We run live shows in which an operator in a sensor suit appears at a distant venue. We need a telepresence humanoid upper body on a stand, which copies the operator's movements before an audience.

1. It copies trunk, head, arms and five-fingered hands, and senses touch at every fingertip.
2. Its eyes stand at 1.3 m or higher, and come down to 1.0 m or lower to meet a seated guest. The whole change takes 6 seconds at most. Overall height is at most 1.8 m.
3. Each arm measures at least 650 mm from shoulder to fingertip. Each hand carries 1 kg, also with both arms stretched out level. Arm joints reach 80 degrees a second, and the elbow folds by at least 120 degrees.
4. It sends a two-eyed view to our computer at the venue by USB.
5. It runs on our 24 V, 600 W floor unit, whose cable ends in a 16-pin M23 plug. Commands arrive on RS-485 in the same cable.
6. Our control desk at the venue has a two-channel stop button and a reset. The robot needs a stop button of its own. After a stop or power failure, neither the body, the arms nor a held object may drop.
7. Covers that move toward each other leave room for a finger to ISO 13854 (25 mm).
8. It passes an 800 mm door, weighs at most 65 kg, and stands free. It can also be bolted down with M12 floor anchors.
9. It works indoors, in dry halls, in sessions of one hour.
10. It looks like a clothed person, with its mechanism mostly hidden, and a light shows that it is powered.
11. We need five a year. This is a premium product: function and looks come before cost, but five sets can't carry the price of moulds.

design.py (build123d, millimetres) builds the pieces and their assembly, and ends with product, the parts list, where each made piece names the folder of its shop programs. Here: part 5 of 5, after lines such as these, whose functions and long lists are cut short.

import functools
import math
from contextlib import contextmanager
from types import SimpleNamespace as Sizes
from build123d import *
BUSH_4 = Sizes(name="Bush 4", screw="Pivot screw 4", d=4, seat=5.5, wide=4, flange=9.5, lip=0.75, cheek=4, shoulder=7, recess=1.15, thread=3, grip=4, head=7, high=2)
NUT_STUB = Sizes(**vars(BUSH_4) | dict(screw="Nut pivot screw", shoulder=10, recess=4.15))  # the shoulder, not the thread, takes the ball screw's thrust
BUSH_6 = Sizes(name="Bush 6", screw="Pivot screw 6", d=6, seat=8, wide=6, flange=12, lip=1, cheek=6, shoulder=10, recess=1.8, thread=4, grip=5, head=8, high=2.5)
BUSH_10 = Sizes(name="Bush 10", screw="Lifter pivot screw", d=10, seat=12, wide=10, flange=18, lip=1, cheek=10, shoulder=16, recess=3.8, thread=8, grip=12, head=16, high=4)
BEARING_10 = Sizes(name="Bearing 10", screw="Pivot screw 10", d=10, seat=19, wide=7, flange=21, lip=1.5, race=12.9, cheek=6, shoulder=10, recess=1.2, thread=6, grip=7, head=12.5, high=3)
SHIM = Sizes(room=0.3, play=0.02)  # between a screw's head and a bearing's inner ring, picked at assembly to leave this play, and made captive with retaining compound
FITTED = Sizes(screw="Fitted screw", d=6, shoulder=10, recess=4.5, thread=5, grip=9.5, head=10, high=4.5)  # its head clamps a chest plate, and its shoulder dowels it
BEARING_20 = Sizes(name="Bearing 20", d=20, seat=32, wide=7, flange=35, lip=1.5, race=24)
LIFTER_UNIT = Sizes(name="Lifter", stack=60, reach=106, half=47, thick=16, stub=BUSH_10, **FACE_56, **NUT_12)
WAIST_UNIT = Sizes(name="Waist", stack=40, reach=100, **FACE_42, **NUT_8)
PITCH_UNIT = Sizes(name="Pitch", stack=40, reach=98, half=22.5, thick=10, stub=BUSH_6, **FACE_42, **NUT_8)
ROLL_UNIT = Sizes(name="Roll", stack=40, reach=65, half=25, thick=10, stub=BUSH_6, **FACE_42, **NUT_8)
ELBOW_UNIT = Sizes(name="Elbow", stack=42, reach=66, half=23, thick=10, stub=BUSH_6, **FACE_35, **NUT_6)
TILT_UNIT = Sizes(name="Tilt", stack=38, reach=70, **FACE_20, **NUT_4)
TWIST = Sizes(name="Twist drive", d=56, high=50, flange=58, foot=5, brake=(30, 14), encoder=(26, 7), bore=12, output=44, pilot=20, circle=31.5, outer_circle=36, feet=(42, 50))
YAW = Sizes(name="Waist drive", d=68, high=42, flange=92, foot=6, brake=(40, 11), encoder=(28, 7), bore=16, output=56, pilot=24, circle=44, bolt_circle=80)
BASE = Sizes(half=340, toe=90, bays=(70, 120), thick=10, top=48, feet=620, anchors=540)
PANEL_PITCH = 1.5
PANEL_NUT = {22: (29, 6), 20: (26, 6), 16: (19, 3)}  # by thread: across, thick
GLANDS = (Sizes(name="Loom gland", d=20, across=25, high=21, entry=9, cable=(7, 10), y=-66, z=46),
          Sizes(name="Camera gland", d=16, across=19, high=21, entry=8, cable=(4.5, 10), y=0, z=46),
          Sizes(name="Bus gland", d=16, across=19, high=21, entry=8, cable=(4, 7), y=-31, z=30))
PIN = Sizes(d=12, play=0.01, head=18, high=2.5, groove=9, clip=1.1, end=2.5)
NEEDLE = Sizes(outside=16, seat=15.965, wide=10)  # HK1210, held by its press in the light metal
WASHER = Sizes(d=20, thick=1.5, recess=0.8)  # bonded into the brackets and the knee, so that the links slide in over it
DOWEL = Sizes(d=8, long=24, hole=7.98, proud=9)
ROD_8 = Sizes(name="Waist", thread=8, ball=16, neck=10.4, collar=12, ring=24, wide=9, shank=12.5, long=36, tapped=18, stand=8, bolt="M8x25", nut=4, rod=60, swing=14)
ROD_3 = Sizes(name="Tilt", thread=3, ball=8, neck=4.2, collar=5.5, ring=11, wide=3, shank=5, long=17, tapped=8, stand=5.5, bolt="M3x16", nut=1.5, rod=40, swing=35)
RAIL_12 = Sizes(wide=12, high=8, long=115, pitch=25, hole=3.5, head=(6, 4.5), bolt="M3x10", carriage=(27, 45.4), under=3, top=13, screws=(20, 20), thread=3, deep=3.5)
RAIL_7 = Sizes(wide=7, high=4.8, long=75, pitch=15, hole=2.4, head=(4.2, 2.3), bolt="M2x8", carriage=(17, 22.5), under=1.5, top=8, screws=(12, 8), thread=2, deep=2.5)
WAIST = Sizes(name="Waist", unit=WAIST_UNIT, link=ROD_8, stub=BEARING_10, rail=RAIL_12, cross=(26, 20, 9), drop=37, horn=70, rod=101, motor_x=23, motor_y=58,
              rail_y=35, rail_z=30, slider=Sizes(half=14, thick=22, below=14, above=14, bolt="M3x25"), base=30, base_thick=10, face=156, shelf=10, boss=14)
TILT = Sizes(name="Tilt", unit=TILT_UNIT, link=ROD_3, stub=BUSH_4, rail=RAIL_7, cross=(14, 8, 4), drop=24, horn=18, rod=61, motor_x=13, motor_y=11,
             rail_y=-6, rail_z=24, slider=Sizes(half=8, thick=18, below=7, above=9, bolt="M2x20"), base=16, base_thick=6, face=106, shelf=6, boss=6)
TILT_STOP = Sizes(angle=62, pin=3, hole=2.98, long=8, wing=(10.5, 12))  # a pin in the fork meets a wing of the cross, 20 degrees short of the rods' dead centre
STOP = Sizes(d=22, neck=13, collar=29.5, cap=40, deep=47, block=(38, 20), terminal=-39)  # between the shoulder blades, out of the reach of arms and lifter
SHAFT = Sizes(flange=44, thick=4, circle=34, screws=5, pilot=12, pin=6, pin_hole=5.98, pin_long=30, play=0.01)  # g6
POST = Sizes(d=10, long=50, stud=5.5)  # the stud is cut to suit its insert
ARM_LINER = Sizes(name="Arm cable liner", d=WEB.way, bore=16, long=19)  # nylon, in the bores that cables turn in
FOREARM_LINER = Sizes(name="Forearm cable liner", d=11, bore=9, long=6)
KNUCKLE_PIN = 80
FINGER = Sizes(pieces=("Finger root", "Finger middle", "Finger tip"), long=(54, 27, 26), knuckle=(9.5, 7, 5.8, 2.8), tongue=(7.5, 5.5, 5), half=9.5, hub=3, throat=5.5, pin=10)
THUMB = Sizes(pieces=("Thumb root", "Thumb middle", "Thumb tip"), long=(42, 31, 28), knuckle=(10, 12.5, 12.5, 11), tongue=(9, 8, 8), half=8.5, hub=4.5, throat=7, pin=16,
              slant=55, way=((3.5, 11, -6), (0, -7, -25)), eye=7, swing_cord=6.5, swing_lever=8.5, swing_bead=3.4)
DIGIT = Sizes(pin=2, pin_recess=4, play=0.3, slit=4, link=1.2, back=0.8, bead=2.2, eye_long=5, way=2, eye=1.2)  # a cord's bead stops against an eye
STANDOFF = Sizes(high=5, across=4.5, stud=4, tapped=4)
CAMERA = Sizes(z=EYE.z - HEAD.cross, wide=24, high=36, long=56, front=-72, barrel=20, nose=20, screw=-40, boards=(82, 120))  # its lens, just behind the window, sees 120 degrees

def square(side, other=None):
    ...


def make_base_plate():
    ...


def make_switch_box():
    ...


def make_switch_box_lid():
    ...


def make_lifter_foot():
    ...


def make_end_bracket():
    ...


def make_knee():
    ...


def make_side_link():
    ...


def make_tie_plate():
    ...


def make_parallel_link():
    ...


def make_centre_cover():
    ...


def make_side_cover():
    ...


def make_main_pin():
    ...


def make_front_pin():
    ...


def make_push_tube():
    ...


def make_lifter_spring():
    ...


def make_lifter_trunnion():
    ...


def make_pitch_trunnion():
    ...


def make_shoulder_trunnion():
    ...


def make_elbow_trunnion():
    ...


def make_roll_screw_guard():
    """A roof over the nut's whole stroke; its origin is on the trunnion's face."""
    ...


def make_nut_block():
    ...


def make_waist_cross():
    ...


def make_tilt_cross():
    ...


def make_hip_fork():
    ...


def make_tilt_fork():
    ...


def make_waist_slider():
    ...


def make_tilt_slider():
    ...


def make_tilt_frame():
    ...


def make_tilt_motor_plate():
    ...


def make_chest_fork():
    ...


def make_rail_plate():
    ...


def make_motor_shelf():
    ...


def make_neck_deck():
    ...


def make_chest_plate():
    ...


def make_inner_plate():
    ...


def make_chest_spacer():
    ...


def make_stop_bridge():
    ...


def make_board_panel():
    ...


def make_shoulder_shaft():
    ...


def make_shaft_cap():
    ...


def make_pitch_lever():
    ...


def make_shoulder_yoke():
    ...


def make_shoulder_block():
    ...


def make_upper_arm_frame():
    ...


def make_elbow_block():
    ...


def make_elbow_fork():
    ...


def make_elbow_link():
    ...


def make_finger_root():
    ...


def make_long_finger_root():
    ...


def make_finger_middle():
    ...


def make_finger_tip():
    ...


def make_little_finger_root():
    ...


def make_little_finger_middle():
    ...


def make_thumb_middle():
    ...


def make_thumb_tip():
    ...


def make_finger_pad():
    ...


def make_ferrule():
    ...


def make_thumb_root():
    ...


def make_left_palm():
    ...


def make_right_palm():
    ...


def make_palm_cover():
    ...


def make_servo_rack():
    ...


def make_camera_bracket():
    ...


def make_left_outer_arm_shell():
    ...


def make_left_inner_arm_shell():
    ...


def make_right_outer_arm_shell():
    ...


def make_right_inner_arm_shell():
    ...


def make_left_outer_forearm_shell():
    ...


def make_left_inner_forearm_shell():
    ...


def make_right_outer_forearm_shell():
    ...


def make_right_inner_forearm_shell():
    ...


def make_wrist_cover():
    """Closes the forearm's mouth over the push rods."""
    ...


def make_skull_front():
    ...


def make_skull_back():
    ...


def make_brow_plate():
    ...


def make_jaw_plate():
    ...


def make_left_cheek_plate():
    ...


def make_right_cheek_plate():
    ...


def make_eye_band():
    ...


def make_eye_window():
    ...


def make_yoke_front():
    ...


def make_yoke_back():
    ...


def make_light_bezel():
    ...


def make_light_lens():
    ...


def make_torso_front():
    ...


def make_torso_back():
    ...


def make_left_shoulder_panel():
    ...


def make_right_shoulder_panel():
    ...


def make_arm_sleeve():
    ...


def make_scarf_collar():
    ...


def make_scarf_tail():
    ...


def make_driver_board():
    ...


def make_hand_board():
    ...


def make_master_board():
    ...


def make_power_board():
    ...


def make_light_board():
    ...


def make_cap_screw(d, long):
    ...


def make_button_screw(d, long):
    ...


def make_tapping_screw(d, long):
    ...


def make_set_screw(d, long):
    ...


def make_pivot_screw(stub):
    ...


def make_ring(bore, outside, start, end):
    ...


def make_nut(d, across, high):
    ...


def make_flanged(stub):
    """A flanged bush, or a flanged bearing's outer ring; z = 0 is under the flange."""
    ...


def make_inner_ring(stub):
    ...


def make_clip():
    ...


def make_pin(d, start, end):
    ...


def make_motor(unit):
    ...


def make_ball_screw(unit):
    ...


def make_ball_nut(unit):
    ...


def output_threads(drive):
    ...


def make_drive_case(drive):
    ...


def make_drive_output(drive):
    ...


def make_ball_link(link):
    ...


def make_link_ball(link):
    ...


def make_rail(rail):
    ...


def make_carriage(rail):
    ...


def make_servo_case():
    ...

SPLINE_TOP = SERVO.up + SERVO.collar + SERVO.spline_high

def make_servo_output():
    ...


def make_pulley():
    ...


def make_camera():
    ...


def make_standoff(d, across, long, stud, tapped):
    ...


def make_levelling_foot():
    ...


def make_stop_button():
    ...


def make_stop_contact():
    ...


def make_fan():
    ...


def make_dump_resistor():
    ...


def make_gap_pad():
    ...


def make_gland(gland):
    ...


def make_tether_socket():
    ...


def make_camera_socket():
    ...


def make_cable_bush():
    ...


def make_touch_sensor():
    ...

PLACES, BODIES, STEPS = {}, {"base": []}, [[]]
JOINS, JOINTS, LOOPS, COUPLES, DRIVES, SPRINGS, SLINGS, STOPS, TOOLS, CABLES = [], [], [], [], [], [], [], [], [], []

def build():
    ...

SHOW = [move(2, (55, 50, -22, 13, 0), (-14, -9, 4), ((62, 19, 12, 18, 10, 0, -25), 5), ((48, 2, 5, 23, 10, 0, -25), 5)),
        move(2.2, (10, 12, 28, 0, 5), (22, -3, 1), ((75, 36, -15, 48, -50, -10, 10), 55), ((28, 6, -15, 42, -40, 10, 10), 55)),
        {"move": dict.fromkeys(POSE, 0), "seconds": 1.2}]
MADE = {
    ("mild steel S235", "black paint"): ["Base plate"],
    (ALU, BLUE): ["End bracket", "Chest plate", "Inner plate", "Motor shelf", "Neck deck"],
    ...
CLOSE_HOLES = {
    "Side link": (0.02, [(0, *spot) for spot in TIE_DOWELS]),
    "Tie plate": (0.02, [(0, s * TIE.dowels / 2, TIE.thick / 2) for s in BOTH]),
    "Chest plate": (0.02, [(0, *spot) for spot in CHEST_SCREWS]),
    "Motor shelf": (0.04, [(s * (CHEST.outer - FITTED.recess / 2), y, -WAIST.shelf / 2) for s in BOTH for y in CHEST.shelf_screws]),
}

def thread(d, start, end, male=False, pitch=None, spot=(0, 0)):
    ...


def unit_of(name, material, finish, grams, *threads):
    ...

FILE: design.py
def bought_parts():
    parts = {name: {"bought": f"{standard} {name.split()[-1]}"} for name in PLACES for kind, standard in (("Screw M", "ISO4762"), ("Button screw M", "ISO7380"), ("Nut M", "ISO4035"))
             if name.startswith(kind)}
    parts |= {name: {"bought": standard} for name, standard in {
        "Tapping screw 2.2": "TAPPING 2.2x6.5", "Tapping screw 2.9": "TAPPING 2.9x9.5", "Set screw M5": "ISO4026 M5x6", "Set screw M2.5": "ISO4026 M2.5x3",
        "Pin clip": "DIN6799 9", "Insert M3": "INSERT M3x4", "Insert M4": "INSERT M4x6", "Cross pin": "ISO2338 6x30", "Dowel": f"ISO2338 {DOWEL.d}x{DOWEL.long}",
        "Stop pin": f"ISO2338 {TILT_STOP.pin}x{TILT_STOP.long}", "Waist push rod": f"ROD M8x{ROD_8.rod}", "Tilt push rod": f"ROD M3x{ROD_3.rod}"}.items()}
    # The 42 mm motors are wound for speed: on 24 V they keep 0.15 N m at 1,880 rpm, where the shoulder's rating asks 0.14
    motor_42, encoder = "2 A 1.8 mH 0.42 N m, power-off brake 0.35 N m", "batteryless multi-turn absolute encoder"
    for u, rating, grams in ((LIFTER_UNIT, "2 A 1.2 N m, power-off brake 1 N m", (1080, 140, 40)), (WAIST_UNIT, motor_42, (375, 52, 16)),
                             (PITCH_UNIT, motor_42, (375, 52, 16)), (ROLL_UNIT, motor_42, (375, 43, 16)),
                             (ELBOW_UNIT, "1.5 A 2.4 mH 0.25 N m, power-off brake 0.2 N m", (270, 23, 14)), (TILT_UNIT, "0.6 A 0.04 N m, power-off brake 0.03 N m", (84, 10, 5))):
        name = f"ball screw stepper motor {u.side:.0f} mm, 24 V {rating}, {encoder}, paired thrust bearings {u.thrust} N, screw {u.screw} x {u.lead}, {u.reach} long"
        parts[f"{u.name} motor"] = unit_of(name, "steel", "black paint", grams[0], *[thread(u.thread, 0, -u.deep, spot=spot) for spot in square(u.square)])
        parts[f"{u.name} ball screw"] = unit_of(name, "bearing steel", "bright steel", grams[1])
        parts[f"{u.name} ball nut"] = unit_of(name, "bearing steel", "grey steel", grams[2], thread(u.nose, 0, u.nose_long, True, u.nose_pitch))
    # A twist drive's motor keeps 0.14 N m at 1,600 rpm (120 degrees a second), and its gear passes 70 %: 7.8 N m. The 11 N m peak takes 0.2 N m of it
    for d, name, grams in ((TWIST, "80:1, 7.8 N m rated, 19 N m peak, stepper 24 V 1.5 A 0.35 N m, power-off brake 0.15 N m", (560, 120)),
                           (YAW, "100:1, 16 N m rated, 37 N m peak, stepper 24 V 1.2 A 0.4 N m, power-off brake 0.25 N m", (740, 180))):
        name = f"hollow rotary actuator {d.d} mm with strain wave reducer {name}, {encoder} and crossed roller bearing"
        parts[d.name] = unit_of(name, "aluminium", "black paint", grams[0])
        parts[d.name + " output"] = unit_of(name, "steel", "bright steel", grams[1], *[thread(4, d.high, d.high - 8, spot=spot) for spot in output_threads(d)])
    for s, grams in ((BUSH_4, 0.1), (BUSH_6, 0.3), (BUSH_10, 0.7)):
        parts[s.name] = unit_of(f"flanged plain bush {s.d} x {s.seat} x {s.wide}, flange {s.flange}, plastic", "filled PA6 with solid lubricant", "dark grey plastic", grams)
    for s, grams in ((BUSH_4, 1.5), (NUT_STUB, 1.8), (BUSH_6, 3.6), (BUSH_10, 20), (BEARING_10, 10), (FITTED, 6)):
        parts[s.screw] = unit_of(f"{'' if s is FITTED else 'low-head '}shoulder screw {s.d} x {s.shoulder}, M{s.thread} x {s.grip}", "alloy steel 12.9", "bright steel", grams,
                                 thread(s.thread, -s.shoulder, -s.shoulder - s.grip, True))
    for s, number, grams in ((BEARING_10, 63800, (5.5, 2.5)), (BEARING_20, 6804, (13, 7))):
        for name, weight in zip((s.name, s.name + " inner ring"), grams):
            parts[name] = unit_of(f"flanged ball bearing F{number}-2RS, {s.d} x {s.seat} x {s.wide}", "bearing steel", "bright steel", weight)
    for t, grams in ((WAIST, (34, 12, 75, 54)), (TILT, (2.5, 2, 16, 10))):
        k, r = t.link, t.rail
        name = f"rod end M{k.thread}, female, with a ball {2 * k.stand:g} wide, {k.swing} degrees each way"
        parts[f"{t.name} ball link"] = unit_of(name, "steel", "zinc steel", grams[0], thread(k.thread, k.long, k.long - k.tapped))
        parts[f"{t.name} link ball"] = unit_of(name, "bearing steel", "chrome", grams[1])
        name = f"linear ball guide: miniature profile rail {r.wide} x {r.long}, carriage {r.carriage[1]} long"
        taps = [thread(r.thread, 0, 0) | {"from": [x, r.top, z], "to": [x, r.top - r.deep, z]} for x, z in square(*r.screws)]
        parts[f"{t.name} rail"] = unit_of(name, "bearing steel", "bright steel", grams[2])
        parts[f"{t.name} carriage"] = unit_of(name, "bearing steel", "grey steel", grams[3], *taps)
    for g in GLANDS:  # the cameras' gland has a seal with two holes
        parts[g.name] = unit_of(f"split cable gland M{g.d} x 1.5, cable {g.cable[0]} to {g.cable[1]} mm, nylon", "PA6", "black plastic", g.d - 8, thread(g.d, 0, -g.entry, True, PANEL_PITCH))
    for k, grams in ((ARM_LINER, 1.2), (FOREARM_LINER, 0.2)):
        parts[k.name] = unit_of(f"nylon cable bush {k.bore} x {k.d} x {k.long}", "PA6", "black plastic", grams)
    for d, (_, thick) in PANEL_NUT.items():
        parts[f"Panel nut M{d}"] = unit_of(f"panel nut M{d} x 1.5", *(("brass", "chrome") if d == 16 else ("PA6", "black plastic")), d / 10, thread(d, 0, thick, pitch=PANEL_PITCH))
    button = "emergency stop button 22 mm, 2 NC, 24 V 3 A"
    servo = "serial bus servo 23 x 12, metal gears, 6 V, 0.6 N m and 1.3 A at stall, with current limit and position feedback, 300 deg of travel"
    return parts | {
        "Needle bearing": unit_of("drawn cup needle bearing HK1210, 12 x 16 x 10", "bearing steel", "bright steel", 4.6),
        "Thrust washer": unit_of("thrust washer 12 x 20 x 1.5, self-adhesive", "filled PA6 with solid lubricant", "dark grey plastic", 0.4),
        "Shim": unit_of("shim ring 10 x 12.5, from a set of 0.2 to 0.4 thick", "steel", "bright steel", 0.1),
        "Cable bush": unit_of("nylon cable bush for a 24 mm hole, bore 15", "PA6", "black plastic", 1.8),
        "Board spacer": unit_of("hexagon standoff M2.5 x 5, male and female", "brass", "brass", 0.7, thread(2.5, 0, STANDOFF.tapped),
                                thread(2.5, STANDOFF.high, STANDOFF.high + STANDOFF.stud, True)),
        "Gap pad": unit_of("self-adhesive thermal gap pad 10 x 14 x 6, 6 W/m K", "silicone", "grey rubber", 2.5),
        "Fan": unit_of("fan 60 x 25, 24 V 2 W, 40 m3/h", "PBT-GF30", "black plastic", 60),
        "Dump resistor": unit_of("braking resistor 4.7 ohm, aluminium case size 50, with leads and a thermal fuse of 100 C in series", "aluminium", "aluminium", 35),
        "Servo": unit_of(servo, "aluminium", "black plastic", 19),
        "Servo output": unit_of(servo, "steel", "bright steel", 1, thread(2, SPLINE_TOP, SPLINE_TOP - 5)),
        "Pulley": unit_of("splined winch spool 12 mm", "aluminium", "aluminium", 1),
        **{f"Digit pin {d.pin}": unit_of(f"grooved pin 2 x {d.pin}", "stainless steel", "stainless steel", d.pin / 40) for d in (FINGER, THUMB)},
        "Knuckle pin": unit_of("knurled hinge pin 2 x 80", "stainless steel", "stainless steel", 2),
        "Touch sensor": unit_of("force sensing resistor film, 6 mm", "PET", "black plastic", 0.1),
        "Camera": unit_of("action camera 5 V 2.5 W, USB video", "PC-ABS", "black plastic", 63, thread(4, -CAMERA.high / 2, 7 - CAMERA.high / 2, spot=(0, CAMERA.screw))),
        "Yoke post": unit_of("hexagon standoff M4 x 50, male and female", "steel", "zinc steel", 16, thread(4, 0, 10), thread(4, POST.long, POST.long + POST.stud, True)),
        "Levelling foot": unit_of("levelling foot M10, base 40, 300 kg", "steel", "black plastic", 40, thread(10, 24, BASE.top, True)),
        "Stop button": unit_of(button, "PA6", "#d01818 plastic", 28, thread(STOP.d, 0, -STOP.neck, True, PANEL_PITCH)),  # its head goes in by 5 mm
        "Stop contact": unit_of(button, "PA6", "grey plastic", 17),
        "Tether socket": unit_of("DC inlet socket M23, 16 pins of 8 A, panel thread M20", "zinc", "chrome", 45, thread(20, 0, -10, True, PANEL_PITCH)),
        "Camera socket": unit_of("circular connector M12 A, 4 pins, panel, front mount", "brass", "chrome", 21, thread(16, 0, -15, True, PANEL_PITCH)),
        "Scarf collar": unit_of("polyester scarf", "fabric", "#e22c44 plastic", 35),  # one scarf, drawn as two pieces
        "Scarf tail": unit_of("polyester scarf", "fabric", "#e22c44 plastic", 15),
    }


def copies(name, part):
    return [place * part for place in PLACES[name]]


if __name__ == "__main__":
    build()
    assembly = Compound(children=[
        *copies("Base plate", make_base_plate()),  # Base plate
        *copies("Levelling foot", make_levelling_foot()),  # Levelling foot
        *copies("Nut M10", make_nut(10, 16, 5)),  # Nut M10
        *copies("Board spacer", make_standoff(2.5, STANDOFF.across, STANDOFF.high, STANDOFF.stud, STANDOFF.tapped)),  # Board spacer
        *copies("Dump resistor", make_dump_resistor()),  # Dump resistor
        *copies("Power board", make_power_board()),  # Power board
        *copies("Screw M2.5x5", make_cap_screw(2.5, 5)),  # Screw M2.5x5
        *copies("Master board", make_master_board()),  # Master board
        *copies("Switch box", make_switch_box()),  # Switch box
        *copies("Switch box lid", make_switch_box_lid()),  # Switch box lid
        *copies("Loom gland", make_gland(GLANDS[0])),  # Loom gland
        *copies("Panel nut M20", make_nut(20, *PANEL_NUT[20])),  # Panel nut M20
        *copies("Camera gland", make_gland(GLANDS[1])),  # Camera gland
        *copies("Panel nut M16", make_nut(16, *PANEL_NUT[16])),  # Panel nut M16
        *copies("Bus gland", make_gland(GLANDS[2])),  # Bus gland
        *copies("Camera socket", make_camera_socket()),  # Camera socket
        *copies("Tether socket", make_tether_socket()),  # Tether socket
        *copies("Stop button", make_stop_button()),  # Stop button
        *copies("Panel nut M22", make_ring(22, PANEL_NUT[22][0], 0, PANEL_NUT[22][1])),  # Panel nut M22
        *copies("Stop contact", make_stop_contact()),  # Stop contact
        *copies("Screw M4x12", make_cap_screw(4, 12)),  # Screw M4x12
        *copies("Lifter foot", make_lifter_foot()),  # Lifter foot
        *copies("End bracket", make_end_bracket()),  # End bracket
        *copies("Screw M6x50", make_cap_screw(6, 50)),  # Screw M6x50
        *copies("Button screw M8x20", make_button_screw(8, 20)),  # Button screw M8x20
        *copies("Tie plate", make_tie_plate()),  # Tie plate
        *copies("Dowel", make_pin(DOWEL.d, 0, DOWEL.long)),  # Dowel
        *copies("Gap pad", make_gap_pad()),  # Gap pad
        *copies("Driver board", make_driver_board()),  # Driver board
        *copies("Side link", make_side_link()),  # Side link
        *copies("Screw M6x25", make_cap_screw(6, 25)),  # Screw M6x25
        *copies("Needle bearing", make_ring(PIN.d + 0.03, NEEDLE.outside, 0, NEEDLE.wide)),  # Needle bearing
        *copies("Lifter trunnion", make_lifter_trunnion()),  # Lifter trunnion
        *copies("Lifter motor", make_motor(LIFTER_UNIT)),  # Lifter motor
        *copies("Lifter ball screw", make_ball_screw(LIFTER_UNIT)),  # Lifter ball screw
        *copies("Lifter ball nut", make_ball_nut(LIFTER_UNIT)),  # Lifter ball nut
        *copies("Screw M4x16", make_cap_screw(4, 16)),  # Screw M4x16
        *copies("Lifter spring", make_lifter_spring()),  # Lifter spring
        *copies("Push tube", make_push_tube()),  # Push tube
        *copies("Bush 10", make_flanged(BUSH_10)),  # Bush 10
        *copies("Lifter pivot screw", make_pivot_screw(BUSH_10)),  # Lifter pivot screw
        *copies("Parallel link", make_parallel_link()),  # Parallel link
        *copies("Knee", make_knee()),  # Knee
        *copies("Thrust washer", make_ring(PIN.d + 0.2, WASHER.d, 0, WASHER.thick)),  # Thrust washer
        *copies("Front pin", make_front_pin()),  # Front pin
        *copies("Pin clip", make_clip()),  # Pin clip
        *copies("Set screw M5", make_set_screw(5, 6)),  # Set screw M5
        *copies("Main pin", make_main_pin()),  # Main pin
        *copies("Centre cover", make_centre_cover()),  # Centre cover

        *copies("Button screw M4x10", make_button_screw(4, 10)),  # Button screw M4x10
        *copies("Side cover", make_side_cover()),  # Side cover
        *copies("Waist drive", make_drive_case(YAW)),  # Waist drive
        *copies("Waist drive output", make_drive_output(YAW)),  # Waist drive output
        *copies("Screw M6x16", make_cap_screw(6, 16)),  # Screw M6x16
        *copies("Hip fork", make_hip_fork()),  # Hip fork
        *copies("Cable bush", make_cable_bush()),  # Cable bush
        *copies("Waist cross", make_waist_cross()),  # Waist cross
        *copies("Bearing 10", make_flanged(BEARING_10)),  # Bearing 10
        *copies("Bearing 10 inner ring", make_inner_ring(BEARING_10)),  # Bearing 10 inner ring
        *copies("Pivot screw 10", make_pivot_screw(BEARING_10)),  # Pivot screw 10
        *copies("Shim", make_ring(BEARING_10.d + 0.05, BEARING_10.head, SHIM.play - SHIM.room, 0)),  # Shim
        *copies("Motor shelf", make_motor_shelf()),  # Motor shelf
        *copies("Waist motor", make_motor(WAIST_UNIT)),  # Waist motor
        *copies("Waist ball screw", make_ball_screw(WAIST_UNIT)),  # Waist ball screw
        *copies("Waist ball nut", make_ball_nut(WAIST_UNIT)),  # Waist ball nut
        *copies("Screw M3x10", make_cap_screw(3, 10)),  # Screw M3x10
        *copies("Waist slider", make_waist_slider()),  # Waist slider
        *copies("Rail plate", make_rail_plate()),  # Rail plate
        *copies("Waist rail", make_rail(RAIL_12)),  # Waist rail
        *copies("Waist carriage", make_carriage(RAIL_12)),  # Waist carriage
        *copies("Screw M3x25", make_cap_screw(3, 25)),  # Screw M3x25
        *copies("Screw M4x20", make_cap_screw(4, 20)),  # Screw M4x20
        *copies("Chest fork", make_chest_fork()),  # Chest fork
        *copies("Pitch lever", make_pitch_lever()),  # Pitch lever
        *copies("Pitch trunnion", make_pitch_trunnion()),  # Pitch trunnion
        *copies("Pitch motor", make_motor(PITCH_UNIT)),  # Pitch motor
        *copies("Pitch ball screw", make_ball_screw(PITCH_UNIT)),  # Pitch ball screw
        *copies("Pitch ball nut", make_ball_nut(PITCH_UNIT)),  # Pitch ball nut
        *copies("Nut block", make_nut_block()),  # Nut block
        *copies("Bush 4", make_flanged(BUSH_4)),  # Bush 4
        *copies("Nut pivot screw", make_pivot_screw(NUT_STUB)),  # Nut pivot screw
        *copies("Chest plate", make_chest_plate()),  # Chest plate
        *copies("Chest spacer", make_chest_spacer()),  # Chest spacer
        *copies("Fitted screw", make_pivot_screw(FITTED)),  # Fitted screw
        *copies("Bearing 20", make_flanged(BEARING_20)),  # Bearing 20
        *copies("Bearing 20 inner ring", make_inner_ring(BEARING_20)),  # Bearing 20 inner ring
        *copies("Inner plate", make_inner_plate()),  # Inner plate
        *copies("Bush 6", make_flanged(BUSH_6)),  # Bush 6
        *copies("Pivot screw 6", make_pivot_screw(BUSH_6)),  # Pivot screw 6
        *copies("Shoulder shaft", make_shoulder_shaft()),  # Shoulder shaft
        *copies("Cross pin", make_pin(SHAFT.pin, 0, SHAFT.pin_long)),  # Cross pin
        *copies("Shaft cap", make_shaft_cap()),  # Shaft cap
        *copies("Neck deck", make_neck_deck()),  # Neck deck
        *copies("Stop bridge", make_stop_bridge()),  # Stop bridge
        *copies("Fan", make_fan()),  # Fan
        *copies("Screw M4x30", make_cap_screw(4, 30)),  # Screw M4x30
        *copies("Board panel", make_board_panel()),  # Board panel
        *copies("Waist push rod", make_pin(ROD_8.thread, -ROD_8.rod, 0)),  # Waist push rod
        *copies("Nut M8", make_nut(8, 13, ROD_8.nut)),  # Nut M8
        *copies("Waist ball link", make_ball_link(ROD_8)),  # Waist ball link
        *copies("Waist link ball", make_link_ball(ROD_8)),  # Waist link ball
        *copies("Screw M8x25", make_cap_screw(8, 25)),  # Screw M8x25
        *copies("Twist drive", make_drive_case(TWIST)),  # Twist drive
        *copies("Twist drive output", make_drive_output(TWIST)),  # Twist drive output
        *copies("Tilt fork", make_tilt_fork()),  # Tilt fork
        *copies("Stop pin", make_pin(TILT_STOP.pin, 0, TILT_STOP.long)),  # Stop pin
        *copies("Tilt cross", make_tilt_cross()),  # Tilt cross
        *copies("Pivot screw 4", make_pivot_screw(BUSH_4)),  # Pivot screw 4
        *copies("Tilt motor plate", make_tilt_motor_plate()),  # Tilt motor plate
        *copies("Tilt motor", make_motor(TILT_UNIT)),  # Tilt motor
        *copies("Tilt ball screw", make_ball_screw(TILT_UNIT)),  # Tilt ball screw
        *copies("Tilt ball nut", make_ball_nut(TILT_UNIT)),  # Tilt ball nut
        *copies("Screw M2x8", make_cap_screw(2, 8)),  # Screw M2x8
        *copies("Tilt slider", make_tilt_slider()),  # Tilt slider
        *copies("Tilt frame", make_tilt_frame()),  # Tilt frame
        *copies("Screw M3x8", make_cap_screw(3, 8)),  # Screw M3x8
        *copies("Tilt rail", make_rail(RAIL_7)),  # Tilt rail
        *copies("Tilt carriage", make_carriage(RAIL_7)),  # Tilt carriage
        *copies("Screw M2x20", make_cap_screw(2, 20)),  # Screw M2x20
        *copies("Camera bracket", make_camera_bracket()),  # Camera bracket
        *copies("Tapping screw 2.2", make_tapping_screw(2.2, 6.5)),  # Tapping screw 2.2
        *copies("Camera", make_camera()),  # Camera
        *copies("Tilt push rod", make_pin(ROD_3.thread, -ROD_3.rod, 0)),  # Tilt push rod
        *copies("Nut M3", make_nut(3, 5.5, ROD_3.nut)),  # Nut M3
        *copies("Tilt ball link", make_ball_link(ROD_3)),  # Tilt ball link
        *copies("Tilt link ball", make_link_ball(ROD_3)),  # Tilt link ball
        *copies("Screw M3x16", make_cap_screw(3, 16)),  # Screw M3x16
        *copies("Shoulder yoke", make_shoulder_yoke()),  # Shoulder yoke
        *copies("Upper arm frame", make_upper_arm_frame()),  # Upper arm frame
        *copies("Arm cable liner", make_ring(ARM_LINER.bore, ARM_LINER.d, -ARM_LINER.long, 0)),  # Arm cable liner
        *copies("Forearm cable liner", make_ring(FOREARM_LINER.bore, FOREARM_LINER.d, -FOREARM_LINER.long, 0)),  # Forearm cable liner
        *copies("Elbow trunnion", make_elbow_trunnion()),  # Elbow trunnion
        *copies("Elbow motor", make_motor(ELBOW_UNIT)),  # Elbow motor
        *copies("Elbow ball screw", make_ball_screw(ELBOW_UNIT)),  # Elbow ball screw
        *copies("Elbow ball nut", make_ball_nut(ELBOW_UNIT)),  # Elbow ball nut
        *copies("Elbow block", make_elbow_block()),  # Elbow block
        *copies("Shoulder block", make_shoulder_block()),  # Shoulder block
        *copies("Arm sleeve", make_arm_sleeve()),  # Arm sleeve
        *copies("Right outer arm shell", make_right_outer_arm_shell()),  # Right outer arm shell
        *copies("Button screw M3x8", make_button_screw(3, 8)),  # Button screw M3x8
        *copies("Right inner arm shell", make_right_inner_arm_shell()),  # Right inner arm shell
        *copies("Shoulder trunnion", make_shoulder_trunnion()),  # Shoulder trunnion
        *copies("Roll screw guard", make_roll_screw_guard()),  # Roll screw guard
        *copies("Roll motor", make_motor(ROLL_UNIT)),  # Roll motor
        *copies("Roll ball screw", make_ball_screw(ROLL_UNIT)),  # Roll ball screw
        *copies("Roll ball nut", make_ball_nut(ROLL_UNIT)),  # Roll ball nut
        *copies("Right shoulder panel", make_right_shoulder_panel()),  # Right shoulder panel
        *copies("Left outer arm shell", make_left_outer_arm_shell()),  # Left outer arm shell
        *copies("Left inner arm shell", make_left_inner_arm_shell()),  # Left inner arm shell
        *copies("Left shoulder panel", make_left_shoulder_panel()),  # Left shoulder panel
        *copies("Torso front", make_torso_front()),  # Torso front
        *copies("Yoke front", make_yoke_front()),  # Yoke front
        *copies("Insert M4", make_ring(4, 5, -6, 0)),  # Insert M4
        *copies("Yoke post", make_standoff(4, 7, POST.long, POST.stud, 10)),  # Yoke post
        *copies("Light board", make_light_board()),  # Light board
        *copies("Light lens", make_light_lens()),  # Light lens
        *copies("Light bezel", make_light_bezel()),  # Light bezel
        *copies("Set screw M2.5", make_set_screw(2.5, 3)),  # Set screw M2.5
        *copies("Torso back", make_torso_back()),  # Torso back
        *copies("Yoke back", make_yoke_back()),  # Yoke back
        *copies("Tapping screw 2.9", make_tapping_screw(2.9, 9.5)),  # Tapping screw 2.9
        *copies("Elbow fork", make_elbow_fork()),  # Elbow fork
        *copies("Screw M4x14", make_cap_screw(4, 14)),  # Screw M4x14
        *copies("Ferrule", make_ferrule()),  # Ferrule
        *copies("Right palm", make_right_palm()),  # Right palm
        *copies("Palm cover", make_palm_cover()),  # Palm cover
        *copies("Finger root", make_finger_root()),  # Finger root
        *copies("Long finger root", make_long_finger_root()),  # Long finger root
        *copies("Finger middle", make_finger_middle()),  # Finger middle
        *copies("Finger tip", make_finger_tip()),  # Finger tip
        *copies("Little finger root", make_little_finger_root()),  # Little finger root
        *copies("Little finger middle", make_little_finger_middle()),  # Little finger middle
        *copies("Digit pin 10", make_pin(DIGIT.pin, 0, FINGER.pin)),  # Digit pin 10
        *copies("Touch sensor", make_touch_sensor()),  # Touch sensor
        *copies("Finger pad", make_finger_pad()),  # Finger pad
        *copies("Knuckle pin", make_pin(DIGIT.pin, 0, KNUCKLE_PIN)),  # Knuckle pin
        *copies("Thumb root", make_thumb_root()),  # Thumb root
        *copies("Thumb middle", make_thumb_middle()),  # Thumb middle
        *copies("Thumb tip", make_thumb_tip()),  # Thumb tip
        *copies("Digit pin 16", make_pin(DIGIT.pin, 0, THUMB.pin)),  # Digit pin 16
        *copies("Servo rack", make_servo_rack()),  # Servo rack
        *copies("Wrist cover", make_wrist_cover()),  # Wrist cover
        *copies("Insert M3", make_ring(3, 4, -4, 0)),  # Insert M3
        *copies("Servo", make_servo_case()),  # Servo
        *copies("Servo output", make_servo_output()),  # Servo output
        *copies("Pulley", make_pulley()),  # Pulley
        *copies("Screw M2x6", make_cap_screw(2, 6)),  # Screw M2x6
        *copies("Hand board", make_hand_board()),  # Hand board
        *copies("Right outer forearm shell", make_right_outer_forearm_shell()),  # Right outer forearm shell
        *copies("Right inner forearm shell", make_right_inner_forearm_shell()),  # Right inner forearm shell
        *copies("Elbow link", make_elbow_link()),  # Elbow link
        *copies("Left palm", make_left_palm()),  # Left palm
        *copies("Left outer forearm shell", make_left_outer_forearm_shell()),  # Left outer forearm shell
        *copies("Left inner forearm shell", make_left_inner_forearm_shell()),  # Left inner forearm shell
        *copies("Skull back", make_skull_back()),  # Skull back
        *copies("Skull front", make_skull_front()),  # Skull front
        *copies("Eye band", make_eye_band()),  # Eye band
        *copies("Eye window", make_eye_window()),  # Eye window
        *copies("Brow plate", make_brow_plate()),  # Brow plate
        *copies("Jaw plate", make_jaw_plate()),  # Jaw plate
        *copies("Left cheek plate", make_left_cheek_plate()),  # Left cheek plate
        *copies("Right cheek plate", make_right_cheek_plate()),  # Right cheek plate
        *copies("Scarf collar", make_scarf_collar()),  # Scarf collar
        *copies("Scarf tail", make_scarf_tail()),  # Scarf tail
    ])
    product = {
        "name": "Telepresence humanoid on a folding lifter",
        "yearly": 5,
        "pieces": {name: {"folder": name.lower().replace(" ", "_"), "material": material, "finish": finish} for (material, finish), names in MADE.items() for name in names}
        | bought_parts(),
        "bodies": BODIES,
        "joins": JOINS,
        "joints": JOINTS,
        "stops": STOPS,
        "loops": LOOPS,
        "couples": COUPLES,
        "springs": SPRINGS,
        "slings": SLINGS,
        "drives": DRIVES,
        "tools": TOOLS,
        # Rails
        #   24 V, 25 A: the 600 W unit on the floor, which is left out; three pins each way of the tether socket, to the power board's two blade fuses
        #   VM, 24 V, 20 A: from the first fuse through both stop relays and two transistors, which make and break its current; loom, master boards, a 5 A fuse for each bus; motors, brakes and the servos' converters.
        #   With all its drives at rated torque and speed a bus takes: lifter 4.2 A, waist 4, neck 1.9, a shoulder 3.9, an arm (both twists and elbow) 4.2,
        #   a forearm (wrist and hand) 3.3. The controller slows a move that would take more than 18 A in all
        #   A chopper on the power board gives what the motors feed back to the dump resistor, by the "dump" cable
        #   VL, 24 V, 1 A: from the second fuse by the same cables; logic, encoders and fan, which stay on in a stop
        #   -24 V, 27 mA: an isolated converter on the power board, from VL; the stop's second channel
        #   5 V: a converter on each master board, for its logic and the chest light. The cameras take 5 V from the operator's computer, by their USB cables
        #   6 V, twice 4 A: two converters on each hand board, each for three servos of 1.3 A at stall
        # Drivers and inputs
        #   Commands come through tether and loom to both master boards on RS-485, and go on from there on CAN
        #   22 steppers (2 A in lifter, waist and shoulders, 1.2 to 1.5 A in elbows and rotary drives, 0.6 A in wrists and neck) with their absolute encoders:
        #   a driver board each, by its "lead"; chained by the "bus" cables
        #   22 power-off brakes: the brake output of the same driver, in the same lead
        #   12 servos: the hand boards, by the "servo" leads. 10 touch sensors: the hand boards, by the "sensor" and "touch" cables, spliced in the palm
        #   2 cameras: the two M12 sockets on the switch box, by the "camera" cables. Chest light: the upper master board, by the "light" cable
        #   Fan: the upper master board, by the "fan" cable. The 16 drivers of 1.2 A and more are cooled through gap pads by the frame
        #   Stop button: two channels, +24 V and -24 V, by the "stop" pairs and the loom, each fused and in series with the operator's button on the live side of one relay's coil.
        #   Opening either, or a short to GND or between them, cuts VM and closes all brakes, until the operator resets it.
        #   The transistors cut it first, within 1 ms, and the relays then open with no load.
        #   The hands' servos go dead too, and hold only by their gears' friction
        "cables": CABLES,
        "order": STEPS[0],  # the lifter is propped until it is pinned, and cables and cords are laid before their covers go on
        "show": SHOW,
        "tolerances": {name: {"features": [{"at": list(spot), "position": zone} for spot in spots]} for name, (zone, spots) in CLOSE_HOLES.items()},
        "spec": {"grams": 57000, "volts": 24, "watts": 600, "size": [None, None, 1610]},  # the mass is an estimate, with a base of 25 kg
    }
